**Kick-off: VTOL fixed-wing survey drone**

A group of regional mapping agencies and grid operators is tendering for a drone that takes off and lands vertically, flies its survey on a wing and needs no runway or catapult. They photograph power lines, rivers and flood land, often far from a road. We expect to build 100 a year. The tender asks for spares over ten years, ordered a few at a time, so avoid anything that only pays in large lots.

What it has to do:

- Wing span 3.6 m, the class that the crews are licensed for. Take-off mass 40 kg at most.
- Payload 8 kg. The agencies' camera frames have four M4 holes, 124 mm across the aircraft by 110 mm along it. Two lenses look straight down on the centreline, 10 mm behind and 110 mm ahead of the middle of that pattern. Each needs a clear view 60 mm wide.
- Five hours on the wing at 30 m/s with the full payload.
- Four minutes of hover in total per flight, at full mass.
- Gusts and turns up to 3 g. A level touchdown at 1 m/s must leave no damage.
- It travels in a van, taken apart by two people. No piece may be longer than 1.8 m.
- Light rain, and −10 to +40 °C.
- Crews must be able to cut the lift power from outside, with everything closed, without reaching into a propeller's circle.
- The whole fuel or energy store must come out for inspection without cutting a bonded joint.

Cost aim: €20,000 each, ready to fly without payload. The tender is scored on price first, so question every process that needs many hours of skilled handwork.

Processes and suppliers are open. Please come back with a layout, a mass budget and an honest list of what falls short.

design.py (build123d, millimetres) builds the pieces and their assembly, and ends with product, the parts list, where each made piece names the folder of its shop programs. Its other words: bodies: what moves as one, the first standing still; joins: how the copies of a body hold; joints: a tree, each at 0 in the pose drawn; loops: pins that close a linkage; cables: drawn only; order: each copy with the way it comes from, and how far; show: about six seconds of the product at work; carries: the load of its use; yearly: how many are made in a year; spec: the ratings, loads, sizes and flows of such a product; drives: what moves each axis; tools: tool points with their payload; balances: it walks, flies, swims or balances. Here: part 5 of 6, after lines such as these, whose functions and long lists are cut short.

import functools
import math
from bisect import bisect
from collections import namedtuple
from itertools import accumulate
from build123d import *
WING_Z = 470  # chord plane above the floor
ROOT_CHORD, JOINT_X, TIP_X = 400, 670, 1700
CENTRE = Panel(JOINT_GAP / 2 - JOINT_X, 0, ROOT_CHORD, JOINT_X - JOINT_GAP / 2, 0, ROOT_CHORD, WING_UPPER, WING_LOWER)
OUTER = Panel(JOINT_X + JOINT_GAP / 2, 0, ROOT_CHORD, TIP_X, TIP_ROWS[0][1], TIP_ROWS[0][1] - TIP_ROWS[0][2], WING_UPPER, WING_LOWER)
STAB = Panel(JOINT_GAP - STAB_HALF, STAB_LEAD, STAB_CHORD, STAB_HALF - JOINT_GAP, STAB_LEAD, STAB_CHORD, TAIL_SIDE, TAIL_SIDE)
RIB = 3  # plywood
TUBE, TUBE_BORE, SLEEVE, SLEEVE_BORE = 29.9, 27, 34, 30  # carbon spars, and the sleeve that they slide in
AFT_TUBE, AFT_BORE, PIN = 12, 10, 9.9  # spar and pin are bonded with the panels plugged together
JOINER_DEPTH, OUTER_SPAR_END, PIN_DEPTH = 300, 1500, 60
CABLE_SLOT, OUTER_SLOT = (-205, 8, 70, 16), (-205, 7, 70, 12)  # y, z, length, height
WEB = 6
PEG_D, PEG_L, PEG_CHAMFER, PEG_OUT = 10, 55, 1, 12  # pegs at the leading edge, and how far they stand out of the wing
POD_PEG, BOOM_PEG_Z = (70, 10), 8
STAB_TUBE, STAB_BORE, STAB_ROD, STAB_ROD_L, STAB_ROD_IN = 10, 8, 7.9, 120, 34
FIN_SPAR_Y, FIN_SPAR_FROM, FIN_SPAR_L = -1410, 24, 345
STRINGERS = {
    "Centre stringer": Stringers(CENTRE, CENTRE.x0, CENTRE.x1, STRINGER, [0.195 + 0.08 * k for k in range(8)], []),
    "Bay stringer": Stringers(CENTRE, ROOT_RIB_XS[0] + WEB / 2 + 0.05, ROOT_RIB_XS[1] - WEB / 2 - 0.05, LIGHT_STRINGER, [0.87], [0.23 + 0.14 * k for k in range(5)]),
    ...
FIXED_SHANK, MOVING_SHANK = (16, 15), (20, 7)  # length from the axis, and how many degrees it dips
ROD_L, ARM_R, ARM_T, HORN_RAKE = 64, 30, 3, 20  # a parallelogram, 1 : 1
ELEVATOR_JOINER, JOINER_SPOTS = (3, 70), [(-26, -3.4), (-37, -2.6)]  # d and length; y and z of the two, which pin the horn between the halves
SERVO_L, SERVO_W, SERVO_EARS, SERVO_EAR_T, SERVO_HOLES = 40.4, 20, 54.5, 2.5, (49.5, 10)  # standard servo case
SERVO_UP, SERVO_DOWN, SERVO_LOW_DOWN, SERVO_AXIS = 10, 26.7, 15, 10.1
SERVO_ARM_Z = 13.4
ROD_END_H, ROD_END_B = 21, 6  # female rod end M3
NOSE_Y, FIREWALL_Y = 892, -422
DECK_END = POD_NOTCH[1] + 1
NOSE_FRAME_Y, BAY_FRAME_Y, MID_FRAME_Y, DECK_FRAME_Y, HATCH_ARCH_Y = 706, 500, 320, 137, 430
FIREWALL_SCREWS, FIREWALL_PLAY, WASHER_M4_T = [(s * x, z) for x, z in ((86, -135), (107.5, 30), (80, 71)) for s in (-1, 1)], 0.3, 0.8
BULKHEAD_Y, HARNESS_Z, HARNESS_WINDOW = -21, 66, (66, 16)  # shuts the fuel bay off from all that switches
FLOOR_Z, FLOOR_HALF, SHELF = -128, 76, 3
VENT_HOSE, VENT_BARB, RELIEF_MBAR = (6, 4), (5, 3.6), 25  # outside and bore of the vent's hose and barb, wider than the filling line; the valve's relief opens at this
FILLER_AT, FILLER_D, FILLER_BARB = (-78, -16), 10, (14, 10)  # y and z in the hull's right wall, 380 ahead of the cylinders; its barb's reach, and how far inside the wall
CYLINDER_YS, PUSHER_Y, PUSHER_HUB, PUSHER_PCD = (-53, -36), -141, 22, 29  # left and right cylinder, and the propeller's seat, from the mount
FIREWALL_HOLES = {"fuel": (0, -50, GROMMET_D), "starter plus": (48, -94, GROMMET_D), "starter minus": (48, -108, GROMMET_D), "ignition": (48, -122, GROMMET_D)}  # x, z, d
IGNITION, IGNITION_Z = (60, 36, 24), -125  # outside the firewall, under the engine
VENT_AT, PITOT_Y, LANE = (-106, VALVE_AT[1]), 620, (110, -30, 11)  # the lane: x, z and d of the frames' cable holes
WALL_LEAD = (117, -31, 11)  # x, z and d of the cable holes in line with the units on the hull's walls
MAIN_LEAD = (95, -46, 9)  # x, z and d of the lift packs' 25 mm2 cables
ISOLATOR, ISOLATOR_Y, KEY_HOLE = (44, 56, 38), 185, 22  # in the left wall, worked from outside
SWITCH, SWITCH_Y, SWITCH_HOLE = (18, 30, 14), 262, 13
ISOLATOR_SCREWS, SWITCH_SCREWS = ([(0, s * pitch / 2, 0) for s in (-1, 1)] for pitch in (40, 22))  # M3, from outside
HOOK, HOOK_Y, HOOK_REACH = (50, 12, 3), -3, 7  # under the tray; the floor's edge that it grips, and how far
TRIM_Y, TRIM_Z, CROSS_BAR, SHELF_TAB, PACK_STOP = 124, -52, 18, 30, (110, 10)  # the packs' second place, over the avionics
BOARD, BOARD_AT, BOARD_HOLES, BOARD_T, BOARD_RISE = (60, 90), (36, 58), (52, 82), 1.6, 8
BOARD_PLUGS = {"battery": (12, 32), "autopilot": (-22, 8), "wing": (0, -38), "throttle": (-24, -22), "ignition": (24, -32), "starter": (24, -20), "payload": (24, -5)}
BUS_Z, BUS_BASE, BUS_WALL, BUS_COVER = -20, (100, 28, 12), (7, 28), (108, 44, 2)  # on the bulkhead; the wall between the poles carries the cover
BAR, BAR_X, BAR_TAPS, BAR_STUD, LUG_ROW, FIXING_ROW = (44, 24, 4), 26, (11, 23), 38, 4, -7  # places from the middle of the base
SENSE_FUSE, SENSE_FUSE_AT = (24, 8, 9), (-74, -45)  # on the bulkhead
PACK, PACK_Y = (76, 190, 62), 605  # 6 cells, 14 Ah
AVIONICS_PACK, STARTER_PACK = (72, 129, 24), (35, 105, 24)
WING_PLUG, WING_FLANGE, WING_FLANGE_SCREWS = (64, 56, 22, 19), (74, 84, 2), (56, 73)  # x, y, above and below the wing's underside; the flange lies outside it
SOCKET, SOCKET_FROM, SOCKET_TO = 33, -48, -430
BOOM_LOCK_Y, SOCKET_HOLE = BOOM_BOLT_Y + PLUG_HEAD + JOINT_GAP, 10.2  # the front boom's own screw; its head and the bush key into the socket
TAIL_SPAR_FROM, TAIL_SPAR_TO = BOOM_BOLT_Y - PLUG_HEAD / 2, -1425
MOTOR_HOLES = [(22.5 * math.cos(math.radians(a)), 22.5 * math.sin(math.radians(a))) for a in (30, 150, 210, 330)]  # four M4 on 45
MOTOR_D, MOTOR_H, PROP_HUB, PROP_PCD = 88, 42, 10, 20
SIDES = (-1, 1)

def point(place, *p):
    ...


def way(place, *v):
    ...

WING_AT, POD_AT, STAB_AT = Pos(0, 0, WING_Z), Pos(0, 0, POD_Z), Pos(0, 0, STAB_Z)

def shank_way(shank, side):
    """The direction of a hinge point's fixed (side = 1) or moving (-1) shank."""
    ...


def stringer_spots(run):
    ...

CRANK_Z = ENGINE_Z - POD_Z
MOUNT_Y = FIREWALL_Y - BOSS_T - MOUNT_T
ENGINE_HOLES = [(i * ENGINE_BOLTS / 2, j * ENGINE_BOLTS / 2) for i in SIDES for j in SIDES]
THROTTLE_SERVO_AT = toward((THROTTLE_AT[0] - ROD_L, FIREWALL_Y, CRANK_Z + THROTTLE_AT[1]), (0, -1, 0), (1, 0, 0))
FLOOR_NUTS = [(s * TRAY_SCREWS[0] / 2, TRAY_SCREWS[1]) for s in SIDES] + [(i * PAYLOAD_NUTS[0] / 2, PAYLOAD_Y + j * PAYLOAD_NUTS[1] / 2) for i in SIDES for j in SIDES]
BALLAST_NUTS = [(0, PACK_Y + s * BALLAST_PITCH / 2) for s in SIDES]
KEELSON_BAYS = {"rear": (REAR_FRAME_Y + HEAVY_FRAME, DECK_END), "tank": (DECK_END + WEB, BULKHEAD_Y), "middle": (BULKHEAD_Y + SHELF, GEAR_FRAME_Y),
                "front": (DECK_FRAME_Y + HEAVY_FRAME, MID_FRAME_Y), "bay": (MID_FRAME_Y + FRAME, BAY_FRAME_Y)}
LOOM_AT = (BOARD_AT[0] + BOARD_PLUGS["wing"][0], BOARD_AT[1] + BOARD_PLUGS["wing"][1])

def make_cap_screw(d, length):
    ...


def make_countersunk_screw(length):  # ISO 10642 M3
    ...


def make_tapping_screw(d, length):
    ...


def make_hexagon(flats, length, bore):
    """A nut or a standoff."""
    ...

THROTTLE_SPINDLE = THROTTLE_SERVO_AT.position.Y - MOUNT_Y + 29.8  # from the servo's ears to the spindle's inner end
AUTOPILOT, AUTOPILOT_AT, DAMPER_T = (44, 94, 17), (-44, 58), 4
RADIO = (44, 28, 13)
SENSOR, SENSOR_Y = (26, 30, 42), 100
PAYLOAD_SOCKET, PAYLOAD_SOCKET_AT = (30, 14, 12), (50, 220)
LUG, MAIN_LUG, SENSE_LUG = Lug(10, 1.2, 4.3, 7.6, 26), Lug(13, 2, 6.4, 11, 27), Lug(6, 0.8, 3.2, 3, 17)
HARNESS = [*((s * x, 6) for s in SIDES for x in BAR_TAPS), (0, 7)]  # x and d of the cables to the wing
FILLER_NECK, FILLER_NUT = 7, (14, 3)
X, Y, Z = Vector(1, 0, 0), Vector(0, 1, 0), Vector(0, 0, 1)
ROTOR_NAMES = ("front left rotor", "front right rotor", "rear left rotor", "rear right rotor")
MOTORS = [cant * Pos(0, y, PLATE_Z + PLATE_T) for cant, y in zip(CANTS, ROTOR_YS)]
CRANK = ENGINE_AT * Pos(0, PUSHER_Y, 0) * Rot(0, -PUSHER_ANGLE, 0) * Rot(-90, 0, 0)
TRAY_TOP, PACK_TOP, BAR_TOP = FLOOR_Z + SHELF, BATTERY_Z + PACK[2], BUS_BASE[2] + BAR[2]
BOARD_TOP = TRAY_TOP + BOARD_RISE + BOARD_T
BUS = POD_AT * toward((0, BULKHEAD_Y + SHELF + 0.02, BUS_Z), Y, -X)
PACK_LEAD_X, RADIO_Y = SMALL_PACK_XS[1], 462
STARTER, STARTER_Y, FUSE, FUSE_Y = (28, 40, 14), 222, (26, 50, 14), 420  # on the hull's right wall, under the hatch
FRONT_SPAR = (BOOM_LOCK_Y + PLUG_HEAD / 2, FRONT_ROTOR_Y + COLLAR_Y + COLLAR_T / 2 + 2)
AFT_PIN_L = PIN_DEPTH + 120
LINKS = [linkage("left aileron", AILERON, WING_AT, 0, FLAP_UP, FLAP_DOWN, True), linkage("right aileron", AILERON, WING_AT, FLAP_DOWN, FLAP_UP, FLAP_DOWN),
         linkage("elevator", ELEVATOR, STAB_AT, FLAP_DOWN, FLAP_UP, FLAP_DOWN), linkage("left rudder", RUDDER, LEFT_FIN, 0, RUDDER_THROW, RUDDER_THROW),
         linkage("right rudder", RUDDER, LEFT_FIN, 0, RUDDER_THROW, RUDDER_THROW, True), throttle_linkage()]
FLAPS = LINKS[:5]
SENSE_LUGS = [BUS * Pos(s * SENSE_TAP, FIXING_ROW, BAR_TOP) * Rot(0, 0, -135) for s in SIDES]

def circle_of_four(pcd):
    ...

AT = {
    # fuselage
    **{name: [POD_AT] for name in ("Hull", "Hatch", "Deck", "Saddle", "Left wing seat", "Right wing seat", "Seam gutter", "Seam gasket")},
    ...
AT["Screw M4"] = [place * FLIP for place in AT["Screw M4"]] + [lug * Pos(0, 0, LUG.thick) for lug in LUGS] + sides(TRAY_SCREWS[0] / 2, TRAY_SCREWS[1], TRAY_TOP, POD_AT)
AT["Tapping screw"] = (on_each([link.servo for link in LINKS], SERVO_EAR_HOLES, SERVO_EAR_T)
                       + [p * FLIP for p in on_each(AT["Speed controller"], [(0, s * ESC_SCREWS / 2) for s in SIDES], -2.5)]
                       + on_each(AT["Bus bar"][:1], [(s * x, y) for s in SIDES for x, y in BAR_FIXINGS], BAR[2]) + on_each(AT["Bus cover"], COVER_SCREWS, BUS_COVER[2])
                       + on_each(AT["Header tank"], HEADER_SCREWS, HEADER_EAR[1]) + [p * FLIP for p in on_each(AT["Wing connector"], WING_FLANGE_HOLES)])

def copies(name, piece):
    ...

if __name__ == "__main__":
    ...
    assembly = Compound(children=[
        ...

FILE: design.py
        *copies("Mount bolt", make_cap_screw(5, 45)),  # Mount bolt
        *copies("Engine screw", make_cap_screw(5, 14)),  # Engine screw
        *copies("Pusher bolt", make_cap_screw(5, 35)),  # Pusher bolt
        *copies("Boom bolt", make_cap_screw(6, 55)),  # Boom bolt
        *copies("Boom lock screw", make_cap_screw(6, 20)),  # Boom lock screw
        *copies("Bus bolt", make_cap_screw(6, 12)),  # Bus bolt
        *copies("Bus nut", make_hexagon(10, 5.2, 6)),  # Bus nut
        *copies("Screw M4", make_cap_screw(4, 8)),  # Screw M4
        *copies("Propeller screw", make_cap_screw(3, 20)),  # Propeller screw
        *copies("Link screw", make_cap_screw(3, 10)),  # Link screw
        *copies("Post screw", make_cap_screw(3, 6)),  # Post screw
        *copies("Sense screw", make_cap_screw(3, 6)),  # Sense screw
        *copies("Switch screw", make_cap_screw(3, 8)),  # Switch screw
        *copies("Plate screw", make_countersunk_screw(10)),  # Plate screw
        *copies("Small screw", make_tapping_screw(2.2, 6.5)),  # Small screw
        *copies("Tapping screw", make_tapping_screw(2.9, 9.5)),  # Tapping screw
    ])


# ================================================================ the product
PAINT, BLACK, ALLOY = "#c9d1db paint", "black anodised", "anodised aluminium"


def made(names, material, finish, **more):
    return {name: {"folder": name.lower().replace(" ", "_"), "material": material, "finish": finish, **more} for name in names.split(", ")}


def bought(name, material, finish, grams, **more):
    return {"bought": name, "material": material, "finish": finish, "grams": grams, **more}


def tapped(d, starts, run):
    """Tapped holes that begin at starts and run so far."""
    pitch = {3: 0.5, 4: 0.7, 5: 0.8, 6: 1}[d]
    return [{"male": False, "d": d, "pitch": pitch, "from": list(p), "to": list(Vector(p) + Vector(run))} for p in starts]


def carbon(d, bore, length, more=""):
    size = f"tube {d:g} x {bore:g}" if bore else f"rod {d:g}"
    return bought(f"carbon fibre {size}, {length:.0f} long{more}", "carbon fibre", "#26282b plastic", round(math.pi / 4 * (d * d - bore * bore) * length * 0.00155, 1))


def shank(d, length):
    return [{**tapped(d, [(0, 0, 0)], (0, 0, -length))[0], "male": True}]


LIFT_MOTOR = "brushless outrunner motor 7618, 170 KV, 12 cells, 60 A, 120 A peak"
ENGINE = "two-cylinder two-stroke petrol engine, 70 cc, 5 kW, with starter motor"
SERVO = "digital servo standard 52 g, titanium gears, 7.4 V, 2 N m, with 30 mm arm"
LOW_SERVO = "digital servo low-profile 45 g, metal gears, 7.4 V, 0.9 N m, with 30 mm arm"
ROD_END = "slim ball link for M3 pushrods, steel, bore 3, 1 kN"
LATCH = "draw latch 38 x 15 with sprung wire bail, safety catch and catch plate, stainless, 200 N, 60 N at 0.4 mm of draw"
HINGE = "pinned nylon hinge point, barbed shanks 3 mm"
GROUND, MANDREL, CROSS_LAID = ", ground to +0/-0.05", ", wound on a ground mandrel to +0.05/-0 in the bore", ", laid at 0 and 45 degrees"
ISOLATOR_NAME = "anti-spark battery isolator with flush pull-out key and slow fuse, 60 V 250 A, 600 A for 10 s"
BOOM_PAIR = "keyed blind-mating connector pair with floating contacts, 2 of 120 A and 4 for signals"
TAIL_PAIR = "sealed keyed blind-mating connector pair with floating contacts, 2 of 120 A and 12 of 5 A"
FILLER = "dry-break fuel filler valve for petrol, bulkhead thread M10 x 1 with nut, elbow barb with wire clip"
FOAM_TAPE = "self-adhesive closed-cell EPDM foam tape 5 x 2"
ARM_THREAD = tapped(3, [(ARM_R, 0, SERVO_ARM_Z)], (0, 0, ARM_T))

PIECES = {
    **made("Hull, Hatch, Deck, Saddle, Left boom top, Right boom top, Front boom keel, Rear boom top, Rear boom keel", "ASA", PAINT),
    **made("Centre skin upper, Centre skin lower, Left skin upper, Left skin lower, Right skin upper, Right skin lower, Stab skin upper, Stab skin lower", "plywood", PAINT),
    **made("Left tip, Right tip, Left fin, Right fin, Left fin top, Right fin top, Left elbow, Right elbow, Servo hatch, Wing screw block, Boom bolt block", "PA12", PAINT),
    **made("Left wing seat, Right wing seat, Hatch rail, Latch pad, Left servo frame, Right servo frame, Stab servo frame, Boom former, Socket former, Hump block, Saddle block, Bus base, "
           "Tray hook, Hinge block, Connector seat, Connector cradle, Seam gutter",
           "PA12", "#e8e6e0 plastic"),
    **made("Left aileron, Right aileron, Left elevator, Right elevator, Left rudder, Right rudder, Seam rail", "cedar", PAINT),
    **made("Centre nose strip, Left nose strip, Right nose strip, Stab nose strip", "cedar", "cedar"),
    **made("Centre nose cap, Joint nose cap, Left nose cap, Right nose cap, Stab nose cap", "cedar", PAINT),
    **made(", ".join(STRINGERS), "spruce", "spruce"),
    **made("Front seam strip, Middle seam strip, Tail seam strip", "ASA", "#e8e6e0 plastic"),
    **made("Hatch former, Hatch arch, Battery tray, Antenna shelf, Avionics tray, Trim shelf, Pack stop, Pack cradle, Centre rib, Root rib, Connector rib, Connector plate, "
           "Stab rib, Wing rib A, Wing rib B, Wing rib C, Wing rib D, Wing rib E, Wing rib F, Wing rib G, Pod web front, Pod web rear, Boom web front, Boom web rear", "plywood", "plywood"),
    # The wood that petrol or water can reach is sealed.
    **made("Firewall, Firewall ring, Engine boss, Aileron spar, Elevator spar, Bulkhead, Nose frame, Bay frame, Mid frame, Deck frame, Gear frame, Wing frame, Rear frame, Floor, Gear plate, Gear pad, "
           "Keelson rear, Keelson tank, Keelson middle, Keelson front, Keelson bay, Hatch coaming", "plywood", PAINT),
    **made("Bus cover", "PC", "#3a3c40 plastic"),
    **made("Landing bow", "aluminium 7075-T6", "#1e1e24 paint"),
    **made("Engine mount, Motor collar, Motor plate, Propeller cap", "aluminium 6061-T6", BLACK),
    **made("Peg, Spar plug, Boom bush, Pusher washer, Horn", "aluminium 6061-T6", ALLOY),
    **made("Bus bar", "copper", "tin"),
    **made("Tank", "HDPE", "#f0eee6 plastic"),
    **made("Damper", "foam", "dark grey foam"),
    **made("Servo board", "FR4", "green"),
    "Spar sleeve": carbon(SLEEVE, SLEEVE_BORE, 2 * CENTRE.x1, CROSS_LAID + MANDREL),
    "Aft tube": carbon(AFT_TUBE, AFT_BORE, 2 * CENTRE.x1, MANDREL),
    "Boom socket": carbon(SOCKET, SLEEVE_BORE, SOCKET_FROM - SOCKET_TO, f"{CROSS_LAID}{MANDREL}, with two cross holes {SOCKET_HOLE}"),
    "Wing spar": carbon(TUBE, TUBE_BORE, OUTER_SPAR_END - JOINT_X + JOINER_DEPTH, GROUND),
    "Wing pin": carbon(PIN, 0, AFT_PIN_L, GROUND),
    "Front spar": carbon(TUBE, TUBE_BORE, FRONT_SPAR[1] - FRONT_SPAR[0], GROUND),
    "Tail spar": carbon(TUBE, TUBE_BORE, TAIL_SPAR_FROM - TAIL_SPAR_TO, GROUND),
    "Fin spar": carbon(AFT_TUBE, AFT_BORE, FIN_SPAR_L),
    "Stab tube": carbon(STAB_TUBE, STAB_BORE, 2 * STAB.x1),
    "Stab rod": carbon(STAB_ROD, 0, STAB_ROD_L, GROUND),
    "Elevator joiner": carbon(ELEVATOR_JOINER[0], 0, ELEVATOR_JOINER[1]),
    "Motor base": bought(LIFT_MOTOR, "aluminium", BLACK, 75, threads=tapped(4, [(x, y, 0) for x, y in MOTOR_HOLES], (0, 0, 7))),
    "Motor winding": bought(LIFT_MOTOR, "copper", "copper", 335),
    "Motor bearing": bought(LIFT_MOTOR, "bearing steel", "chrome", 10),
    "Motor bell": bought(LIFT_MOTOR, "steel", "#55565e paint", 220, threads=tapped(3, [(x, y, MOTOR_H) for x, y in circle_of_four(PROP_PCD)], (0, 0, -9))),
    "Motor clip": bought(LIFT_MOTOR, "stainless spring steel 301", "stainless steel", 0.4),
    "Anticlockwise propeller": bought("carbon propeller 29 x 9.5 inch, CCW", "carbon fibre", "#55585e plastic", 105),
    "Clockwise propeller": bought("carbon propeller 29 x 9.5 inch, CW", "carbon fibre", "#55585e plastic", 105),
    "Speed controller": bought("brushless speed controller 180 A, 6 to 14 cells, with heat sink", "aluminium", BLACK, 270),
    "Crankcase": bought(ENGINE, "aluminium", "aluminium", 1940, threads=tapped(5, [(x, 0, z) for x, z in ENGINE_HOLES], (0, -12, 0))),
    "Crankshaft": bought(ENGINE, "steel", "aluminium", 190, threads=tapped(5, [(x, y, 0) for x, y in circle_of_four(PUSHER_PCD)], (0, 0, 11.5))),
    "Throttle lever": bought(ENGINE, "brass", "brass", 12, threads=ARM_THREAD),
    "Plug cap": bought(ENGINE, "stainless steel", "chrome", 25),
    "Silencer": bought(ENGINE, "aluminium", "aluminium", 85),
    "Pusher propeller": bought("wooden pusher propeller 23 x 9 inch", "beech", "#7a4630 paint", 110),
    "Ignition module": bought("twin electronic ignition module 7.4 V, 1 A", "aluminium", "aluminium", 170),
    "Starter controller": bought("starter motor controller 12 V, 40 A, with interlock input", "abs", "black plastic", 35),
    "Starter fuse": bought("blade fuse 32 V 40 A in a covered holder", "pa6", "black plastic", 22),
    "Tank bung": bought("expanding tank stopper 30 mm for petrol, one barb with wire clip, flexible pick-up hose and felt clunk", "nbr rubber", "black rubber", 40),
    "Vent valve": bought(f"fill-limit and roll-over float vent valve for petrol, with bleed and {RELIEF_MBAR} mbar relief, FKM sleeve for a 22 mm hole, barb for {VENT_HOSE[1]} mm hose with wire clip",
                         "acetal", "black plastic", 12),
    "Header tank": bought("air-trap header tank 100 ml for petrol, three barbs with wire clips, two ears", "hdpe", "#f0eee6 plastic", 32),
    "Tank pad": bought("self-adhesive fuel-proof foam pad 20 x 100 x 4, drawn squeezed", "foam", "dark grey foam", 1.2),
    "Filler": bought(FILLER, "aluminium", "aluminium", 7, threads=[{"male": True, "d": FILLER_D, "pitch": 1, "from": [0, 0, 0], "to": [0, 0, -FILLER_NECK]}]),
    "Filler nut": bought(FILLER, "aluminium", "aluminium", 1, threads=[{"male": False, "d": FILLER_D, "pitch": 1, "from": [0, 0, 0], "to": [0, 0, FILLER_NUT[1]]}]),
    "Grommet": bought("grommet for an 8 mm hole in a 6 mm wall, bore 5", "fkm rubber", "black rubber", 0.7),
    "Vent grommet": bought(f"grommet for an 8 mm hole in a 1.5 mm wall, bore {VENT_HOSE[0]}", "fkm rubber", "black rubber", 0.4),
    "Slot grommet": bought("grommet strip for 1 mm sheet, 120 long", "epdm rubber", "black rubber", 0.7),
    "Harness seal": bought("half of a split cable seal for a 66 x 16 window, five cables", "nbr rubber", "black rubber", 3),
    "Rim gasket": bought(f"{FOAM_TAPE}, 1470 long", "foam", "dark grey foam", 2.2),
    "Seam gasket": bought(f"{FOAM_TAPE}, 430 long", "foam", "dark grey foam", 0.6),
    "Camera pane": bought("optical glass window 92 x 77 x 1.5 with round ends, anti-reflection coated", "glass", "glass", 21.8),
    "Boom receptacle": bought(BOOM_PAIR, "pa6", "#e0b820 plastic", 9),
    "Boom plug": bought(BOOM_PAIR, "pa6", "#e0b820 plastic", 10),
    "Payload socket": bought("keyed and latching socket, 4 poles 5 A", "pa6", "black plastic", 5),
    "Foot pad": bought("self-adhesive rubber foot 18 x 32 x 3", "rubber", "black rubber", 2),
    "Tank strap": bought("hook-and-loop strap 25 x 800", "fabric", "black fabric", 16),
    "Lift battery": bought("lithium polymer pack 6S 22.2 V 14 Ah, 25C and 50C for 10 s, with protection and thermistor", "lithium polymer", "#2b3f6b plastic", 1850),
    "Battery strap": bought("hook-and-loop strap 25 x 500", "fabric", "black fabric", 10),
    "Pack strap": bought("hook-and-loop strap 25 x 600", "fabric", "black fabric", 12),
    "Avionics battery": bought("lithium-ion pack 2S3P of 21700 cells, 7.2 V 15 Ah 30 A, with protection and thermistor", "lithium-ion", "#b9bcc2 plastic", 440),
    "Starter battery": bought("lithium polymer pack 3S 11.1 V 2.2 Ah 35C, with protection and thermistor", "lithium polymer", "#b9bcc2 plastic", 190),
    "Isolator": bought(ISOLATOR_NAME, "pa6", "black plastic", 110, threads=tapped(3, ISOLATOR_SCREWS, (0, 0, 8))),
    "Isolator key": bought(ISOLATOR_NAME, "pa6", "#c0281e plastic", 5),
    "Autopilot": bought("autopilot module 5 V 3 W, with two redundant supply inputs, inertial sensors, barometer and 14 servo outputs", "abs", "#d9641e plastic", 75),
    "Lug": bought("copper cable lug 10 mm2, M4", "copper", "tin", 4),
    "Main lug": bought("copper cable lug 25 mm2, M6", "copper", "tin", 10),
    "Sense lug": bought("ring terminal 0.75 mm2, M3", "copper", "tin", 0.4),
    "Sense fuse": bought("fuse 125 V 2 A in a covered holder", "pa6", "black plastic", 3),
    "Current sensor": bought("power module 60 V: Hall current sensor 500 A, voltage tap and 5.2 V 3 A regulator", "abs", "#2a56b0 plastic", 40),
    "Avionics switch": bought("sealed rocker switch 30 V 20 A, boxed", "abs", "black plastic", 14, threads=tapped(3, SWITCH_SCREWS, (0, 0, 8))),
    "Radio": bought("telemetry and control radio 5 V 1 W, with whip antenna", "abs", "black plastic", 40),
    "Satellite receiver": bought("satellite receiver, 5 V", "abs", "black plastic", 48),
    "Compass": bought("potted three-axis compass 5 V, CAN", "abs", "black plastic", 4),
    "Pitot tube": bought("pitot tube with built-in airspeed sensor, 5 V", "aluminium", "aluminium", 28),
    "Wing connector": bought("sealed keyed flanged connector pair, 4 power contacts 200 A (300 A for 10 s) and 22 contacts 5 A", "pa6", "#e0b820 plastic", 90),
    "Boom connector": bought(TAIL_PAIR, "pa6", "#e0b820 plastic", 21),
    "Tail plug": bought(TAIL_PAIR, "pa6", "#e0b820 plastic", 18),
    "Joint plug": bought("keyed servo connector pair, 3 poles 5 A", "pa6", "#2f8f46 plastic", 5),
    "Service lead": bought("sleeved service lead with capped keyed plug, 3 poles", "rubber", "black rubber", 35),
    "Servo": bought(SERVO, "pa6, glass-filled", "black plastic", 50),
    "Servo arm": bought(SERVO, "aluminium", "#b02020 paint", 5, threads=ARM_THREAD),
    "Low servo": bought(LOW_SERVO, "pa6, glass-filled", "black plastic", 43),
    "Low servo arm": bought(LOW_SERVO, "aluminium", "#b02020 paint", 5, threads=ARM_THREAD),
    "Rod end": bought(ROD_END, "zinc steel", "zinc steel", 3.8, threads=tapped(3, [(0, 0, -ROD_END_H)], (0, 0, 10))),
    "Rod end ball": bought(ROD_END, "bearing steel", "chrome", 1.5),
    "Fixed leaf": bought(HINGE, "pa6", "white plastic", 0.2),
    "Moving leaf": bought(HINGE, "pa6", "white plastic", 0.2),
    "Latch": bought(LATCH, "stainless steel", "stainless steel", 7.5),
    "Latch bail": bought(LATCH, "stainless spring steel 301", "stainless steel", 0.6, flexible=True),
    "Keeper": bought(LATCH, "stainless steel", "stainless steel", 3),
    "Wing screw": bought("thumb screw M6 x 25, steel with a white knurled head 22 and a nylon locking patch", "steel", "white plastic", 9, threads=shank(6, 25)),
    "Hatch screw": bought("knurled thumb screw M4 x 10, head 13, with a nylon locking patch", "aluminium", "aluminium", 3, threads=shank(4, 10)),
    "Tee nut M4": bought("pronged tee nut M4 x 3", "zinc steel", "zinc steel", 2, threads=tapped(4, [(0, 0, -1)], (0, 0, SHELF + 0.8))),
    "Tee nut M5": bought("pronged tee nut M5 x 6", "zinc steel", "zinc steel", 2.2, threads=tapped(5, [(0, 0, -1)], (0, 0, WEB + 0.8))),
    "Lock washer M5": bought("wedge-locking washer pair M5, 5.4 x 9 x 1.8", "zinc steel", "zinc steel", 0.5),
    "Lock washer M6": bought("wedge-locking washer pair M6, 6.5 x 10.8 x 1.8", "zinc steel", "zinc steel", 0.8),
    "Seat insert": bought("heat-set insert M6 x 12.7 for an 8.0 hole", "brass", "brass", 2.6, threads=tapped(6, [(0, 0, 0)], (0, 0, -12.7))),
    "Rail insert": bought("heat-set insert M4 x 8.1 for a 5.6 hole", "brass", "brass", 1, threads=tapped(4, [(0, 0, 0)], (0, 0, -8.1))),
    "Boom lock screw": bought("socket head screw M6 x 20, stainless A4, with a nylon locking patch", "stainless steel", "stainless steel", 7.5, threads=shank(6, 20)),
    "Board post": bought("hexagon standoff M3 x 8, female-female, aluminium", "aluminium", "aluminium", 0.4, threads=tapped(3, [(0, 0, 0)], (0, 0, BOARD_RISE))),
    # Screws into metal that have no lock washer or patch go in with thread lock.
    **{name: {"bought": size} for name, size in (
        ("Pushrod", "ROD M3x40"), ("Jam nut", "ISO4032 M3"), ("Bus bolt", "ISO4762 M6x12"), ("Bus nut", "ISO4032 M6"), ("Hatch pin", "ISO2338 6x12"), ("Gear bolt", "ISO4762 M5x25"),
        ("Firewall screw", "ISO4762 M4x16"), ("Firewall washer", "ISO7089 M4"), ("Sense screw", "ISO4762 M3x6"),
        ("Mount bolt", "ISO4762 M5x45"), ("Engine screw", "ISO4762 M5x14"), ("Pusher bolt", "ISO4762 M5x35"),
        ("Boom bolt", "ISO4762 M6x55"), ("Screw M4", "ISO4762 M4x8"), ("Propeller screw", "ISO4762 M3x20"), ("Link screw", "ISO4762 M3x10"), ("Post screw", "ISO4762 M3x6"), ("Switch screw", "ISO4762 M3x8"),
        ("Plate screw", "ISO10642 M3x10"), ("Small screw", "TAPPING 2.2x6.5"), ("Tapping screw", "TAPPING 2.9x9.5"))},
}


# ---------------------------------------------------------------- what moves, and what holds it
def each(names, *numbers):
    """Copies by name: those with the given numbers, or all."""
    return [f"{name}-{k}" for name in names.split(", ") for k in numbers or range(1, len(AT[name]) + 1)]


def nth(name, k, count):
    """The k-th run of so many copies, from k = 0."""
    return each(name, *range(k * count + 1, (k + 1) * count + 1))


def place_of(copy):
    name, number = copy.rsplit("-", 1)
    return AT[name][int(number) - 1]


def xyz(vector):
    return [round(v, 5) for v in vector]


def joined(how, some, others):
    return [[a, b, how] for a in some for b in others]


def paired(how, some, others):
    return [[a, b, how] for a, b in zip(some, others)]


def stringer_joins(name, hand, skins, ribs):
    """One side's stringers of a kind, each with its skin (lower, upper) and the ribs that it passes."""
    run = STRINGERS[name]
    spots, passed = stringer_spots(run), [rib for rib in ribs if run.x0 < abs(place_of(rib).position.X + RIB / 2) < run.x1]
    return [[copy, other, "glue"] for copy, (up, _) in zip(nth(name, hand, len(spots)), spots) for other in (skins[up > 0], *passed)]


HANDS = ("Left", "Right")
PROPELLERS = ("Anticlockwise propeller-1", "Clockwise propeller-1", "Clockwise propeller-2", "Anticlockwise propeller-2")
SURFACES = (["Left aileron-1"], ["Right aileron-1"], ["Left elevator-1", "Right elevator-1", *each("Elevator joiner")], ["Left rudder-1"], ["Right rudder-1"], ["Throttle lever-1"])
SERVOS = [(f"{kind}-{k}", f"{kind} arm-{k}") for kind, k in (("Servo", 1), ("Servo", 2), ("Servo", 3), ("Low servo", 1), ("Low servo", 2), ("Servo", 4))]
LEAF_ENDS = [0, *accumulate(len(link.leaves) for link in FLAPS)]
LEAVES = [range(a + 1, b + 1) for a, b in zip(LEAF_ENDS, LEAF_ENDS[1:])]
BODIES = {"airframe": ["Hull-1"], "pusher": each("Crankshaft, Pusher propeller, Pusher washer, Pusher bolt")}
JOINTS = [{"name": "pusher", "type": "hinge", "on": "airframe", "moves": "pusher", "at": xyz(CRANK.position), "axis": xyz(Y)}]
DRIVES = [{"joint": "pusher", "by": each("Crankcase, Crankshaft"), "rated": 5, "peak": 6, "speed": 48000}]
LOOPS = []


def hinge(name, on, moves, at, axis, **more):
    return {"name": name, "type": "hinge", "on": on, "moves": moves, "at": xyz(at), "axis": xyz(axis), **more}


for k, name in enumerate(ROTOR_NAMES):
    BODIES[name] = [*each("Motor bell, Motor clip, Propeller cap", k + 1), PROPELLERS[k], *nth("Propeller screw", k, 4)]
    JOINTS.append(hinge(name, "airframe", name, point(MOTORS[k], 0, 0, MOTOR_H / 2), way(MOTORS[k], 0, 0, 1)))
    DRIVES.append({"joint": name, "by": each("Motor winding, Motor bell", k + 1), "rated": 3.4, "peak": 6.7, "speed": 36000})

for k, link in enumerate(LINKS):
    arm, push, axis = f"{link.name} arm", f"{link.name} rod", way(link.hinge, 1, 0, 0)
    BODIES[link.name] = [*SURFACES[k], *each("Rod end ball, Link screw", 2 * k + 2), *([f"Horn-{k + 1}", *each("Moving leaf", *LEAVES[k])] if link.leaves else [])]
    BODIES[arm] = [SERVOS[k][1], *each("Rod end ball, Link screw", 2 * k + 1)]
    BODIES[push] = [f"Pushrod-{k + 1}", *nth("Rod end", k, 2), *nth("Jam nut", k, 2)]
    JOINTS += [hinge(link.name, "airframe", arm, point(link.arm, 0, 0, SERVO_UP), axis, range=link.travel), hinge(push, arm, push, link.ends[0].position, axis),
               hinge(f"{link.name} hinge", "airframe", link.name, link.leaves[0][0].position if link.leaves else point(link.surface, 0, 0, THROTTLE_SPINDLE - 10), axis)]
    LOOPS.append({"between": [push, link.name], "at": xyz(link.ends[1].position), "axis": xyz(axis)})
    rated, peak, speed = (0.3, 0.9, 660) if "rudder" in link.name else (0.7, 2, 375)
    DRIVES.append({"joint": link.name, "by": list(SERVOS[k]), "rated": rated, "peak": peak, "speed": speed})

CENTRE_SKINS, STAB_SKINS = each("Centre skin lower, Centre skin upper"), each("Stab skin lower, Stab skin upper")
WING_RIBS = ", ".join(f"Wing rib {letter}" for letter in "ABCDEFG")
KEELSONS = ", ".join(f"Keelson {where}" for where in KEELSON_BAYS)
OUTER_STRINGERS = [name for name, run in STRINGERS.items() if run.panel is OUTER]
JOINS = [
    *joined("glue", ["Hull-1"], each("Deck, Saddle, Nose frame, Bay frame, Mid frame, Deck frame, Gear frame, Bulkhead, Wing frame, Rear frame, Firewall ring, Hatch coaming, Camera pane")),
    *joined("glue", ["Deck-1"], each("Deck frame, Bulkhead, Wing frame, Seam gutter")),
    *joined("glue", each("Hull, Deck, Saddle"), each("Seam rail")),
    *joined("glue", ["Hatch coaming-1"], each("Hatch rail, Rim gasket")),
    *joined("glue", ["Seam gutter-1"], each("Hatch coaming, Seam gasket")),
    *joined("glue", ["Saddle-1"], each("Rear frame, Firewall ring, Left wing seat, Right wing seat")),
    *joined("glue", ["Rear frame-1"], each("Left wing seat, Right wing seat")),
    *joined("glue", ["Floor-1"], each(f"Bay frame, Mid frame, Deck frame, Gear frame, Bulkhead, Wing frame, Rear frame, Firewall ring, {KEELSONS}")),
    *joined("glue", ["Hull-1"], each(f"Gear pad, {KEELSONS}")),
    *(join for k, frames in enumerate(("Deck frame, Gear frame", "Rear frame, Firewall ring"))
      for join in joined("glue", [f"Gear plate-{k + 1}", *nth("Gear pad", k, 2)], each(frames)) + joined("glue", nth("Gear pad", k, 2), [f"Gear plate-{k + 1}"])),
    *joined("glue", each("Keelson rear"), each("Rear frame, Wing frame")),
    *joined("glue", each("Keelson tank"), each("Wing frame, Bulkhead")),
    *joined("glue", each("Keelson middle"), each("Bulkhead, Gear frame")),
    *joined("glue", each("Keelson front"), each("Deck frame, Mid frame")),
    *joined("glue", each("Keelson bay"), each("Mid frame, Bay frame")),
    *joined("glue", ["Nose frame-1"], each("Battery tray, Antenna shelf")),
    *joined("glue", ["Trim shelf-1"], each("Bulkhead, Gear frame, Deck frame, Pack stop, Payload socket")),
    *joined("glue", ["Bulkhead-1"], each("Bus base, Harness seal")),
    *paired("glue", each("Tank pad"), each("Rear frame, Rear frame, Wing frame, Wing frame")),
    ["Firewall-1", "Engine boss-1", "glue"],
    *joined("glue", ["Hatch former-1"], each("Hatch, Hatch pin")),
    *paired("glue", each("Bay frame, Pitot tube, Hatch arch, Tray hook"), each("Battery tray, Battery tray, Hatch, Avionics tray")),
    *paired("glue", each("Ignition module, Radio, Satellite receiver, Compass, Sense fuse"), each("Firewall, Floor, Antenna shelf, Right elbow, Bulkhead")),
    *joined("glue", ["Hull-1"], each("Current sensor, Starter controller, Starter fuse")),
    *joined("glue", ["Damper-1"], each("Avionics tray, Autopilot")),
    ["Service lead-1", "Right boom top-1", "snap"],
    *joined("snap", each("Grommet"), ["Firewall-1"]),
    *paired("snap", each("Vent grommet, Slot grommet"), each("Hull, Front boom keel, Rear boom keel")),
    *paired("press", each("Seat insert, Rail insert, Tank bung, Vent valve"), each("Left wing seat, Right wing seat, Hatch rail, Tank, Tank")),
    *paired("press", each("Tee nut M4"), each("Floor") * len(FLOOR_NUTS) + each("Battery tray") * len(BALLAST_NUTS) + each("Firewall ring") * len(FIREWALL_SCREWS)),
    *(join for k, wood in enumerate(each("Gear plate, Firewall")) for join in joined("press", nth("Tee nut M5", k, 4), [wood])),
    *paired("glue", each("Foot pad, Boom bush"), each("Landing bow", 1, 1, 2, 2) + each("Boom bolt block")),
    *joined("tie", each("Tank strap"), each("Tank, Floor")),
    *joined("tie", each("Battery strap"), each("Lift battery, Pack cradle, Battery tray")),
    *joined("tie", each("Pack strap"), each("Avionics battery, Starter battery, Battery tray")),
    [*CENTRE_SKINS, "glue"],
    *joined("glue", each("Root rib, Centre rib, Connector rib"), CENTRE_SKINS + each("Spar sleeve, Aft tube")),
    *stringer_joins("Centre stringer", 0, CENTRE_SKINS, each("Root rib, Centre rib")),
    *joined("glue", each("Centre nose strip"), CENTRE_SKINS),
    *paired("glue", each("Centre nose cap") * 3 + each("Joint nose cap") * 2, each("Centre nose strip") + each("Root rib, Centre rib", 5, 6)),
    *paired("glue", each("Boom receptacle, Boom plug"), each("Boom web front, Hump block")),
    *joined("glue", each("Pod web front, Pod web rear"), each("Root rib", 1, 2) + each("Peg", 1, 2)),
    *paired("glue", each("Wing screw block, Boom bolt block, Boom bolt block"), each("Root rib")),
    *joined("glue", each("Wing screw block, Boom bolt block"), CENTRE_SKINS),
    *joined("glue", each("Connector plate, Connector seat"), CENTRE_SKINS[:1]),
    *paired("glue", each("Connector plate") * 2 + each("Connector seat") * 2, each("Connector rib") + each("Root rib", 3, 4, 5, 6)),
    *joined("glue", nth("Latch pad", 0, 4), CENTRE_SKINS[1:]),
    *joined("glue", each("Stab rib"), STAB_SKINS + each("Stab tube")),
    *joined("glue", each("Stab nose strip"), STAB_SKINS + each("Stab rib, Stab nose cap")),
    *joined("glue", each("Elevator spar"), STAB_SKINS + each("Hinge block", *LEAVES[2])),
    *paired("glue", each("Hinge block"), each("Fixed leaf")),
    *joined("glue", nth("Latch pad", 1, 4), STAB_SKINS[1:]),
    *paired("glue", each("Stab rod"), each("Stab tube") * 2),
    *paired("glue", ["Stab servo frame-1", "Joint plug-3"], [STAB_SKINS[0], "Stab rib-5"]),  # of a joint plug only one half is bonded, and the other hangs on its lead
    *joined("glue", each("Left elevator, Right elevator"), [*each("Elevator joiner"), "Horn-3"]),
    *joined("glue", each("Elevator joiner"), ["Horn-3"]),
]
for k, hand in enumerate(HANDS):
    n, skins = k + 1, each(f"{hand} skin lower, {hand} skin upper")
    front, rear = [f"Front boom keel-{n}", f"{hand} boom top-1"], each("Rear boom keel, Rear boom top", n)
    JOINS += [
        *joined("glue", each("Boom web front, Boom web rear", n), [*each("Root rib", n + 2, n + 4), f"Peg-{n + 2}"]),
        [*skins, "glue"],
        *joined("glue", [*each(f"{WING_RIBS}, Aileron spar", n), f"{hand} tip-1", f"{hand} nose strip-1"], skins),
        *joined("glue", [f"{hand} nose strip-1"], [*each(WING_RIBS, n), f"{hand} nose cap-1"]),
        *(join for name in OUTER_STRINGERS for join in stringer_joins(name, k, skins, each(WING_RIBS, n))),
        *stringer_joins("Bay stringer", k, CENTRE_SKINS, each("Centre rib")[k::2]),
        *stringer_joins("Stab stringer", k, STAB_SKINS, each("Stab rib")[k::2]),
        *joined("glue", [f"Wing spar-{n}"], each(WING_RIBS, n)[:6]),
        *joined("glue", [f"Wing pin-{n}"], each(WING_RIBS, n)[:2]),
        *paired("glue", [f"{hand} servo frame-1", f"Joint plug-{n}", *nth("Latch pad", k + 4, 2)], [skins[0], f"Wing rib A-{n}", skins[1], skins[1]]),
        *joined("glue", [f"Aileron spar-{n}"], each("Hinge block", *LEAVES[k])),
        *joined("glue", SURFACES[k], [f"Horn-{n}", *each("Moving leaf", *LEAVES[k])]),
        *joined("glue", [SURFACES[2][k]], each("Moving leaf", *LEAVES[2][3 * k:3 * k + 3])),
        *joined("glue", SURFACES[3 + k], [f"Horn-{n + 3}", *each("Moving leaf", *LEAVES[3 + k])]),
        *paired("glue", each(f"{hand} fin, {hand} fin, {hand} fin top"), each("Fixed leaf", *LEAVES[3 + k])),
        [*front, "glue"],
        *joined("glue", nth("Front seam strip", k, 2), front),
        *joined("glue", nth("Middle seam strip", k, 2) + nth("Tail seam strip", k, 2), rear),
        *joined("glue", [*nth("Boom former", k, 3), f"Hump block-{n}"], [front[0], f"Front spar-{n}"]),
        *joined("glue", [*nth("Boom former", k, 3)[1:], f"Hump block-{n}"], front[1:]),  # the hump rises clear of the first former
        *joined("glue", [f"Front spar-{n}"], [f"Spar plug-{n}", *nth("Motor collar", k, 2)]),
        [*rear, "glue"],
        *joined("glue", each("Boom former", *range(7 + 4 * k, 11 + 4 * k)), [*rear, f"Tail spar-{n}"]),
        *joined("glue", [*nth("Socket former", k, 2), f"Saddle block-{n}"], [rear[0], f"Boom socket-{n}"]),
        *joined("glue", [f"Connector cradle-{n}"], each("Boom socket, Tail plug", n)),
        *joined("glue", [f"Tail spar-{n}"], [f"Boom socket-{n}", f"Spar plug-{n + 2}", f"{hand} fin-1", *nth("Motor collar", k + 2, 2)]),
        *joined("glue", [f"Fin spar-{n}"], each(f"{hand} fin, {hand} fin top, {hand} elbow")),
        *joined("glue", [f"{hand} fin top-1"], each(f"{hand} fin, {hand} elbow")),
    ]


# ---------------------------------------------------------------- order of assembly
def put(names, source=None, travel=60):
    return {"put": each(names) if isinstance(names, str) else list(names), **({"from": xyz(source), "travel": travel} if source else {})}


def moved(names, *path):
    return {**put(names), "path": [xyz(move) for move in path]}


def along_axis(names, travel=25, sign=1):
    """Screws and the like, each along its own axis; those that point the same way go in together."""
    ways = {}
    for copy in each(names) if isinstance(names, str) else names:
        ways.setdefault(tuple(xyz(way(place_of(copy), 0, 0, sign))), []).append(copy)
    return [put(group, source, travel) for source, group in ways.items()]


def aside(name, steps, source, travel=60, **more):
    """A group that is built apart and then put in as one."""
    return [{"group": name, "steps": steps}, {**(moved([f"@{name}"], *source) if isinstance(source, list) else put([f"@{name}"], source, travel)), **more}]


def rod_steps(k):
    link = LINKS[k]
    ends = [put(each("Rod end, Rod end ball", 2 * k + i), way(end, 0, 0, 1), 15) for i, end in zip((1, 2), link.ends)]
    return [*aside(f"{link.name} rod", [put([f"Pushrod-{k + 1}"]), *along_axis(nth("Jam nut", k, 2), 15, -1), *ends], way(link.arm, 0, 0, 1), 20), *along_axis(nth("Link screw", k, 2), 15)]


def flap_steps(k):
    """Hinges, control surface, servo on its hatch, and rod."""
    link, horn = LINKS[k], f"Horn-{k + 1}"
    if len(SURFACES[k]) == 1:
        surface = [put(SURFACES[k]), put([horn], way(link.surface, 0, 0, -1), 20)]
    else:
        surface = [put([horn]), put(SURFACES[k][2:], X), put(SURFACES[k][:1], -X), put(SURFACES[k][1:2], X)]
    servo = [put([f"Servo hatch-{k + 1}"]), put(SERVOS[k], way(link.lid, 0, 0, 1)), *along_axis(nth("Tapping screw", k, 4), 15)]
    return [*(put(each("Fixed leaf, Moving leaf", n), way(link.hinge, *-shank_way(FIXED_SHANK, 1)), 40) for n in LEAVES[k]),
            *aside(link.name, surface, way(link.surface, *shank_way(MOVING_SHANK, -1)), 40),
            *aside(f"{link.name} servo", servo, way(link.lid, 0, 0, -1), 40), *along_axis(nth("Small screw", k + 8, 4), 12), *rod_steps(k)]


def latch_steps(numbers):
    return [step for n in numbers for step in (put(each("Latch, Latch bail, Keeper", n), Z, 25), *along_axis(nth("Small screw", n - 1, 2) + nth("Small screw", n + 7, 2), 12))]


def lift_steps(k):
    """A lift motor on its plate, and its controller."""
    up = way(MOTORS[k], 0, 0, 1)
    return [put([f"Motor plate-{k + 1}"], up), *along_axis(nth("Plate screw", k, 4)), put(each("Motor base, Motor winding, Motor bell, Motor clip", k + 1) + nth("Motor bearing", k, 2), up),
            *along_axis(nth("Screw M4", k, 4), 70), put([f"Slot grommet-{k + 1}"], -Z, 20), put([f"Speed controller-{k + 1}"], -Z), *along_axis(nth("Tapping screw", k + 12, 2))]


def strip_steps(k, names):
    return [put(each(names, 2 * k + n), X * s, 15) for n, s in zip((1, 2), SIDES)]


def front_boom_steps(k):
    n = k + 1
    return [put([f"Front spar-{n}"]), put([f"Spar plug-{n}"], -Y), put([f"Hump block-{n}"], -Y, 320), put(nth("Boom former", k, 3) + nth("Motor collar", k, 2), Y, 500),
            put([f"Boom plug-{n}"], -Y, 30), *strip_steps(k, "Front seam strip"), put([f"Front boom keel-{n}"], -Z), put([f"{HANDS[k]} boom top-1"], Z, 90), *(along_axis("Service lead") if k else []), *lift_steps(k)]


def rear_boom_steps(k):
    n, span = k + 1, way(place_of(f"Fin spar-{k + 1}"), 0, 0, 1)
    return [put([f"Boom socket-{n}"]), put([*nth("Socket former", k, 2), f"Saddle block-{n}"], Y, 400), put([f"Connector cradle-{n}"], Z, 20), put([f"Tail plug-{n}"], Z, 20),
            *aside(f"tail spar {n}", [put([f"Tail spar-{n}"]), put([f"Spar plug-{n + 2}"], Y)], -Y, 140),
            put(each("Boom former", *range(7 + 4 * k, 11 + 4 * k)) + nth("Motor collar", k + 2, 2), -Y, 730), *strip_steps(k, "Middle seam strip, Tail seam strip"),
            put([f"Rear boom keel-{n}"], -Z), put([f"Rear boom top-{n}"], Z),
            put([f"{HANDS[k]} fin-1"], -Y, 120), put([f"Fin spar-{n}"], span, 200), put([f"{HANDS[k]} fin top-1"], span, 220), put([f"{HANDS[k]} elbow-1"], span, 50),
            *([put("Compass", -X, 30)] if k else []), *flap_steps(3 + k), *lift_steps(2 + k)]


def upper_skin_steps(name, pads):
    return aside(name.lower(), [put(name), *along_axis(pads, 20, -1)], Z)


def stringer_steps(names, hands, up):
    """The stringers that lie under the upper (up = 1) or lower (-1) skin, each into its notches."""
    ways = [(copy, way(place_of(copy), 0, 1, 0)) for name in names for hand in hands for copy in nth(name, hand, len(stringer_spots(STRINGERS[name])))]
    return [put([copy], out, 20) for copy, out in ways if out.Z * up > 0]


def centre_rib_steps(k):
    """From the fuselage outward, each front web between its two root ribs."""
    n, out = k + 1, X * SIDES[k]
    return [put([*each("Connector rib, Root rib", n), *each("Centre rib", n, n + 2), f"Root rib-{n + 2}"], out, 650), put([f"Boom web front-{n}"], out), put([f"Root rib-{n + 4}", f"Centre rib-{n + 4}"], out)]


def off_wall(name, lift=8):
    """A unit that stands out through the hull's wall, or lies under its seam rail."""
    return moved(name, way(place_of(f"{name}-1"), 0, 0, lift), Z * 100)


def outer_wing_steps(k):
    n, hand, out = k + 1, HANDS[k], X * SIDES[k]
    return [put([f"Wing spar-{n}"]), put(each(WING_RIBS, n)[:6], out, 850), put([f"Wing pin-{n}"], -out, 130), put([f"Joint plug-{n}"], -out), put(f"{hand} nose strip", Y, 20),
            put([f"Wing rib G-{n}"], out), *stringer_steps(OUTER_STRINGERS, [k], -1), put(f"{hand} skin lower", -Z), put(f"{hand} servo frame", Z), put([f"Aileron spar-{n}"], Z),
            put(each("Hinge block", *LEAVES[k]), Z), *stringer_steps(OUTER_STRINGERS, [k], 1), *upper_skin_steps(f"{hand} skin upper", nth("Latch pad", k + 4, 2)),
            put(f"{hand} nose cap", Y, 20), put(f"{hand} tip", out), *flap_steps(k)]


def gear_plate_steps(k):
    """Its tenons enter the frame ahead of it; the frame behind follows."""
    return aside(f"gear plate {k + 1}", [put([f"Gear plate-{k + 1}"]), put(nth("Tee nut M5", k, 4), Z, 10), put(nth("Gear pad", k, 2), -Z, 10)], [Y * -(WEB + 2), Z * -25])


TIED, KEY_AT = {"in_place": "tied"}, place_of("Isolator key-1")
TRAY_NUTS, RING_NUTS = (each("Tee nut M4")[part] for part in (slice(len(FLOOR_NUTS), -len(FIREWALL_SCREWS)), slice(-len(FIREWALL_SCREWS), None)))
SKELETON_STEPS = [
    put("Floor"), put(nth("Tee nut M4", 0, len(FLOOR_NUTS)), -Z, 10), put("Mid frame", -Z, 130), put("Deck frame", -Y, 580), *gear_plate_steps(0),
    put("Gear frame, Bulkhead, Wing frame, Rear frame", -Y, 510), *gear_plate_steps(1), *aside("ring", [put("Firewall ring"), put(RING_NUTS, Y, 10)], -Y, 20), put("Bay frame", Y, 20),
    put(KEELSONS, -Z, 25), *aside("battery tray", [put("Battery tray"), put(TRAY_NUTS, -Z, 10)], Z, 120), put("Nose frame", Y, 20), put("Antenna shelf", Y, 20),
    put("Satellite receiver, Radio", Z, 150), *aside("trim shelf", [put("Trim shelf"), put("Pack stop", Z, 20), put("Payload socket", -Z, 20)], [Y * 175, Z * 160]),
    *aside("bus", [put("Bus base"), *along_axis("Bus nut"), put("Bus bar", Y), *along_axis(nth("Tapping screw", 8, 4))], Y, 30), put("Sense fuse", Y, 20),
    *(put([rail], X * s, 15) for rail, s in zip(each("Seam rail"), SIDES)), *along_axis("Tank pad", 20, -1)]
FIREWALL_STEPS = [
    put("Firewall"), put(nth("Tee nut M5", 2, 4), Y, 10), put("Engine boss, Grommet, Ignition module", -Y), put(SERVOS[5], -Y), *along_axis(nth("Tapping screw", 5, 4)),
    *aside("engine", [put("Crankcase, Crankshaft, Throttle lever, Plug cap, Silencer"), put("Engine mount", Y), *along_axis("Engine screw", 40)], -Y),
    put(nth("Lock washer M5", 2, 4), -Y, 90), *along_axis("Mount bolt", 130), put("Header tank", Y, 40), *along_axis(each("Tapping screw", 39, 40)), *rod_steps(5)]
# The fuel system goes in after the last bond, and comes out the same way: six screws free the firewall, and the tank slides aft.
FUEL_STEPS = [
    put("Tank", -Y, 410), {**put("Tank strap"), **TIED}, put("Tank bung, Vent valve", Z, 210), *aside("firewall", FIREWALL_STEPS, -Y, 50),
    put("Firewall washer", -Y, 15), *along_axis("Firewall screw")]
AVIONICS_STEPS = [
    put("Avionics tray"), put("Tray hook", -Z, 10), put("Board post, Damper", Z, 10), *along_axis(nth("Post screw", 0, 4)), put("Servo board, Autopilot", Z), *along_axis(nth("Post screw", 1, 4))]
# The wing's harness is threaded forward from the saddle, lugs first, and screwed on from the hatch; seal and cover follow.
HARNESS_STEPS = [
    put("Lug, Main lug, Sense lug", Y, 20), *along_axis(each("Screw M4", *range(17, 21)) + each("Bus bolt, Sense screw")), *(put([half], Y, 20) for half in each("Harness seal")),
    put("Bus cover", Y, 10), *along_axis(each("Tapping screw", 37, 38))]
CENTRE_WING_STEPS = [
    put("Spar sleeve, Aft tube"), put("Pod web front", Z), *centre_rib_steps(0), *centre_rib_steps(1), put("Pod web rear, Boom web rear", Z), put("Peg, Boom receptacle, Centre nose strip", Y),
    *stringer_steps(["Bay stringer"], (0, 1), -1), *along_axis("Connector plate", 20, -1), put("Centre skin lower", -Z), put("Wing screw block, Boom bolt block, Connector seat", Z), put("Boom bush", Z),
    *stringer_steps(["Centre stringer"], [0], 1), *stringer_steps(["Bay stringer"], (0, 1), 1), *upper_skin_steps("Centre skin upper", nth("Latch pad", 0, 4)), put("Centre nose cap, Joint nose cap", Y, 20),
    *along_axis("Wing connector, Boom connector", 40, -1), *along_axis(nth("Tapping screw", 10, 4) + nth("Small screw", 13, 4), 15)]
STAB_STEPS = [
    put("Stab tube"), put(each("Stab rib")[::2], -X, 380), put(each("Stab rib")[1::2], X, 380), put([*nth("Stab rod", 0, 2), "Joint plug-3"], -X, 100), put(nth("Stab rod", 1, 2), X, 100),
    put("Stab nose strip", Y, 20), *stringer_steps(["Stab stringer"], (0, 1), -1), put("Stab skin lower", -Z), put("Stab servo frame, Elevator spar", Z), put(each("Hinge block", *LEAVES[2]), Z),
    *stringer_steps(["Stab stringer"], (0, 1), 1), *upper_skin_steps("Stab skin upper", nth("Latch pad", 1, 4)), put("Stab nose cap", Y, 20), *flap_steps(2)]
TAIL_STEPS = [*STAB_STEPS, *(step for k in (0, 1) for step in aside(f"{HANDS[k].lower()} rear boom", rear_boom_steps(k), X * SIDES[k])), *latch_steps(range(5, 9))]
ORDER = [
    put("Hull"), put("Camera pane", Z, 170), *aside("skeleton", SKELETON_STEPS, Z, 170), put("Landing bow", -Z), put("Foot pad", -Z, 10), put(nth("Lock washer M5", 0, 8), -Z, 15), *along_axis("Gear bolt", 30),
    put("Pitot tube", -Z), *along_axis("Vent grommet"), *along_axis("Filler", 20), *along_axis("Filler nut", 15),
    *aside("avionics", AVIONICS_STEPS, [Y * (HOOK_REACH + 1), Z * 7, Y * 245, Z * 260]), *along_axis(each("Screw M4", 21, 22), 260), *HARNESS_STEPS,
    off_wall("Current sensor", 4), *map(off_wall, ("Isolator", "Avionics switch", "Starter controller", "Starter fuse")), *along_axis("Switch screw", 15),
    {**along_axis("Isolator key", 30)[0], "turn": {"at": xyz(KEY_AT.position), "axis": xyz(way(KEY_AT, 0, 0, 1)), "angle": 90}},
    put("Hatch coaming", Z, 20), put("Rim gasket", Z, 20),
    *(step for k, hand in enumerate(HANDS) for step in aside(f"{hand.lower()} rail", [put([f"Hatch rail-{k + 1}"]), *along_axis([f"Rail insert-{k + 1}"])], Z)),
    put("Left wing seat, Right wing seat", Z), *along_axis("Seat insert"), *aside("deck", [put("Deck"), put("Seam gutter", -Z, 140), put("Seam gasket", Z, 140)], Z, 140), put("Saddle", Z, 110), *FUEL_STEPS,
    *aside("centre wing", CENTRE_WING_STEPS, [Y * -PEG_OUT, Z * 100], turn={"at": [0, DECK_END + WEB / 2, WING_Z + POD_PEG[1]], "axis": xyz(X), "angle": -0.5}),
    *along_axis("Wing screw", 40), *aside("tail", TAIL_STEPS, -Z), put("Lock washer M6", Z, 30), *along_axis("Boom bolt", 90),
    *(step for k, hand in enumerate(HANDS) for step in aside(f"{hand.lower()} front boom", front_boom_steps(k), Y, 360)), *along_axis("Boom lock screw", 40),
    *(step for k, hand in enumerate(HANDS) for step in aside(f"{hand.lower()} wing", outer_wing_steps(k), X * SIDES[k], JOINER_DEPTH + 20)), *latch_steps(range(1, 5)),
    put(["Lift battery-1"], Z, 150), put(["Lift battery-2"], Z, 150), put("Pack cradle", Z, 100), put("Avionics battery, Starter battery", Z, 100), {**put("Battery strap, Pack strap"), **TIED},
    *aside("hatch", [put("Hatch"), put("Hatch former, Hatch arch", -Z, 140), put("Hatch pin", -Y, 15)], [Y * 9, Z * 60]), *along_axis("Hatch screw"),
    *along_axis(PROPELLERS, 30), *along_axis("Propeller cap", 20), *along_axis("Propeller screw"), put("Pusher propeller", -Y, 40), put("Pusher washer", -Y, 20), *along_axis("Pusher bolt", 45)]


# ---------------------------------------------------------------- cables and hoses
RED, DARK, SIGNAL, BRAID, HOSE = "#c0281e rubber", "black rubber", "#8a8d92 rubber", "stainless steel", "#e0c030 rubber"
SERVO_LEAD = 3  # three twisted cores of 22 AWG: supply, return and signal


def cable(d, finish, corners):
    """A run through the corners, each rounded to a little over three diameters."""
    corners = [Vector(p) for p in corners]
    ways = [(b - a).normalized() for a, b in zip(corners, corners[1:])]
    through = [(corners[0], ways[0])]
    for corner, before, after in zip(corners[1:], ways, ways[1:]):
        lead = max(3.3 * d * math.tan(math.radians(before.get_angle(after)) / 2), d)
        through += [(corner - before * lead, before), (corner + after * lead, after)]
    return {"d": d, "finish": finish, "through": [["airframe", [round(v, 2) for v in p], xyz(w)] for p, w in [*through, (corners[-1], ways[-1])]]}


def within(place, *corners):
    return [point(place, *p) for p in corners]


def pod_cable(d, finish, *corners):
    return cable(d, finish, within(POD_AT, *corners))


def into_servo(k):
    down = SERVO_LOW_DOWN if "rudder" in LINKS[k].name else SERVO_DOWN
    return within(LINKS[k].servo, (-22, 0, -down - 22), (-22, 0, -down))


def plug_face(plug, end):
    return CABLE_SLOT[0] + end * plug[1] / 2


def off_board(plug, z):
    x, y = (a + b for a, b in zip(BOARD_AT, BOARD_PLUGS[plug]))
    return (x, y, BOARD_TOP), (x, y, z)


def into_autopilot(column, row, z):
    x, y = AUTOPILOT_AT[0] + 13 * column, AUTOPILOT_AT[1] + 38 * row
    return (x, y, z), (x, y, TRAY_TOP + DAMPER_T + AUTOPILOT[2] - 3)


def lift_supply_cables():
    """From the packs to the bus bars, plus and minus side by side along the left wall, and from there to the wing's connector."""
    packs, wing, (x, z, d) = PACK_Y - PACK[1] / 2, plug_face(WING_PLUG, 1), MAIN_LEAD
    lug_y, main_y, row = (*(BUS.position.Y + BAR_TOP + lug.barrel / 2 + 0.2 for lug in (LUG, MAIN_LUG)), BUS_Z + LUG_ROW)
    beside, over = z + d + 0.5, z + ISOLATOR[0] / 2 + d / 2 + 2  # where minus lies on plus, and where it passes over isolator and power module
    return [
        pod_cable(d, DARK, (-30, packs, -85), (-30, 478, -85), (30, 478, -85), (30, packs, -85)),
        pod_cable(d, RED, (-30, packs, -75), (-30, 479, -73), (-x, 479, z), (-x, ISOLATOR_Y + ISOLATOR[1] / 2, z)),
        pod_cable(d, RED, (-x, ISOLATOR_Y - ISOLATOR[1] / 2, z), (-x, 70, z), (-x, main_y, row), (-BAR_STUD - MAIN_LUG.length, main_y, row)),
        pod_cable(d, DARK, (30, packs, -75), (30, 468, -70), (-x, 468, beside), (-x, 270, beside), (-x, 228, over), (-x, 70, over), (-x, 11, 45), (BAR_STUD, 11, 45),
                  (BAR_STUD, main_y, row + MAIN_LUG.length)),
        *(pod_cable(size, RED if u < 0 else DARK, (u, lug_y, row + LUG.length), (u, lug_y, HARNESS_Z), (u, wing, HARNESS_Z)) for u, size in HARNESS[:4])]


def sense_cables():
    """The power module's supply and voltage tap: plus through its fuse, and minus."""
    minus, plus = (within(POD_AT.inverse() * lug, *((0, SENSE_LUG.length + past, SENSE_LUG.barrel / 2 + 0.2) for past in (0, run))) for lug, run in zip(SENSE_LUGS, (12, 7)))
    (x, z), y = SENSE_FUSE_AT, BULKHEAD_Y + SHELF + SENSE_FUSE[2] / 2
    to_module = lambda v, w: [(-104, v, w), (-104, 40, w), (-112, 62, w), (-112, SENSOR_Y - SENSOR[1] / 2, w)]
    return [pod_cable(2, RED, *plus, (x + SENSE_FUSE[0] / 2 + 8, y, z), (x + SENSE_FUSE[0] / 2, y, z)),
            pod_cable(2, RED, (x - SENSE_FUSE[0] / 2, y, z), *to_module(y, z)),
            pod_cable(2, DARK, *minus, (-30, 5, minus[1].Z), *to_module(5, minus[1].Z))]


def from_small_pack(s, pack, z):
    return (s * PACK_LEAD_X, PACK_Y - pack[1] / 2, z), (s * PACK_LEAD_X, 530, z), (s * WALL_LEAD[0], 468, z)


def avionics_cables():
    side, side_z = WALL_LEAD[:2]
    socket_x, socket_y, socket_z = *PAYLOAD_SOCKET_AT, TRIM_Z - SHELF - PAYLOAD_SOCKET[2] / 2
    loom = [(*LOOM_AT, -5), (0, LOOM_AT[1], 30), (0, LOOM_AT[1], HARNESS_Z), (0, plug_face(WING_PLUG, 1), HARNESS_Z)]
    return [
        pod_cable(5, RED, *from_small_pack(-1, AVIONICS_PACK, side_z), (-side, SWITCH_Y + SWITCH[1] / 2, side_z)),
        pod_cable(5, RED, (-side, SWITCH_Y - SWITCH[1] / 2, side_z), (-side, 229, side_z), (-112, 229, -90), (-80, 125, -90), (48, 125, -90), *off_board("battery", -90)[::-1]),
        pod_cable(5, SIGNAL, *off_board("autopilot", -88), *into_autopilot(1, 1, -88)),
        pod_cable(HARNESS[4][1], SIGNAL, off_board("wing", 0)[0], *loom),
        pod_cable(3, SIGNAL, *into_autopilot(0, -1, -70)[::-1], (*LOOM_AT, -70), *loom),  # the compass's bus runs on in the loom's sleeve
        pod_cable(4, SIGNAL, *off_board("payload", -80), (60, 160, -80), (socket_x, 190, socket_z), (socket_x, socket_y - PAYLOAD_SOCKET[1] / 2, socket_z)),
        pod_cable(3, SIGNAL, (-30, NOSE_FRAME_Y + 46, -52), (-84, NOSE_FRAME_Y + 46, -45), (-84, 520, -45), (-96, 470, -78), (-96, 230, -78), (-57, 160, -82), *into_autopilot(-1, 1, -82)),
        pod_cable(2.5, SIGNAL, (0, PITOT_Y - 3, -123), (0, 590, -123), (-40, 530, -123), (-40, 480, -123), (-70, 430, -123), (-70, 210, -123), (-44, 150, -98), *into_autopilot(0, 1, -98)),
        pod_cable(2, SIGNAL, (RADIO[0] / 2, RADIO_Y, -123), (50, RADIO_Y, -123), (70, 430, -123), (70, 210, -123), (0, 150, -80), (-10, 20, -80), *into_autopilot(1, -1, -80)),
        pod_cable(3, SIGNAL, (-104, SENSOR_Y, MAIN_LEAD[1] - SENSOR[0] / 2), (-104, SENSOR_Y, -81), (-84, 20, -81), *into_autopilot(-1, -1, -81))]


def engine_cables():
    (side, side_z), (lane, lane_z), module = WALL_LEAD[:2], LANE[:2], FIREWALL_Y - IGNITION[2]
    spark, servo = FIREWALL_HOLES["ignition"], point(THROTTLE_SERVO_AT, SERVO_AXIS - SERVO_L, 0, 5 - SERVO_DOWN)
    cables = [pod_cable(6, BRAID, (s * 15, module, IGNITION_Z), (s * 15, module - 20, IGNITION_Z), (s * 102, MOUNT_Y + y, IGNITION_Z), (s * 102, MOUNT_Y + y, CRANK_Z - 24))
              for s, y in zip(SIDES, CYLINDER_YS)]
    for pole, finish, off, end in (("plus", RED, 2.3, -84), ("minus", DARK, -2.3, -96)):
        (x, z, _), level = FIREWALL_HOLES[f"starter {pole}"], side_z + off
        cables += [
            pod_cable(4.5, finish, *from_small_pack(1, STARTER_PACK, level), (side, FUSE_Y + FUSE[1] / 2, level)),
            pod_cable(4.5, finish, (side, FUSE_Y - FUSE[1] / 2, level), (side, STARTER_Y + STARTER[1] / 2, level)),
            pod_cable(4.5, finish, (side, STARTER_Y - STARTER[1] / 2, level), (side, 188, level), (lane - 1.7, 160, lane_z + off), (lane - 1.7, -388 - 2 * off, lane_z + off), (x, -394, z),
                      (x, MOUNT_Y - 8, z), (22, MOUNT_Y - 40, z), (10, MOUNT_Y + end, z), (10, MOUNT_Y + end, CRANK_Z - 48))]
    return cables + [
        pod_cable(3, BRAID, (0, module, IGNITION_Z), (0, MOUNT_Y - 30, IGNITION_Z), (-18, MOUNT_Y - 78, -112), (-18, MOUNT_Y - 78, CRANK_Z - 12)),
        pod_cable(3, RED, *off_board("ignition", -92), (lane + 2.6, 20, -92), (lane + 2.6, -4, lane_z), (lane + 2.6, -356, lane_z), (96, -378, -105), (spark[0], -390, spark[1]),
                  (spark[0], FIREWALL_Y - 14, spark[1]), (IGNITION[0] / 2, FIREWALL_Y - 14, spark[1])),
        pod_cable(2.5, SIGNAL, *off_board("starter", -100), (95, 40, -100), (95, 165, -100), (side, STARTER_Y, -75), (side, STARTER_Y, side_z - STARTER[0] / 2)),
        pod_cable(3, SIGNAL, *off_board("throttle", -95), (0, 0, -95), (-lane, 0, -95), (-lane, 0, lane_z), (-lane, servo.Y, lane_z), (-lane + 6, servo.Y, servo.Z), servo)]
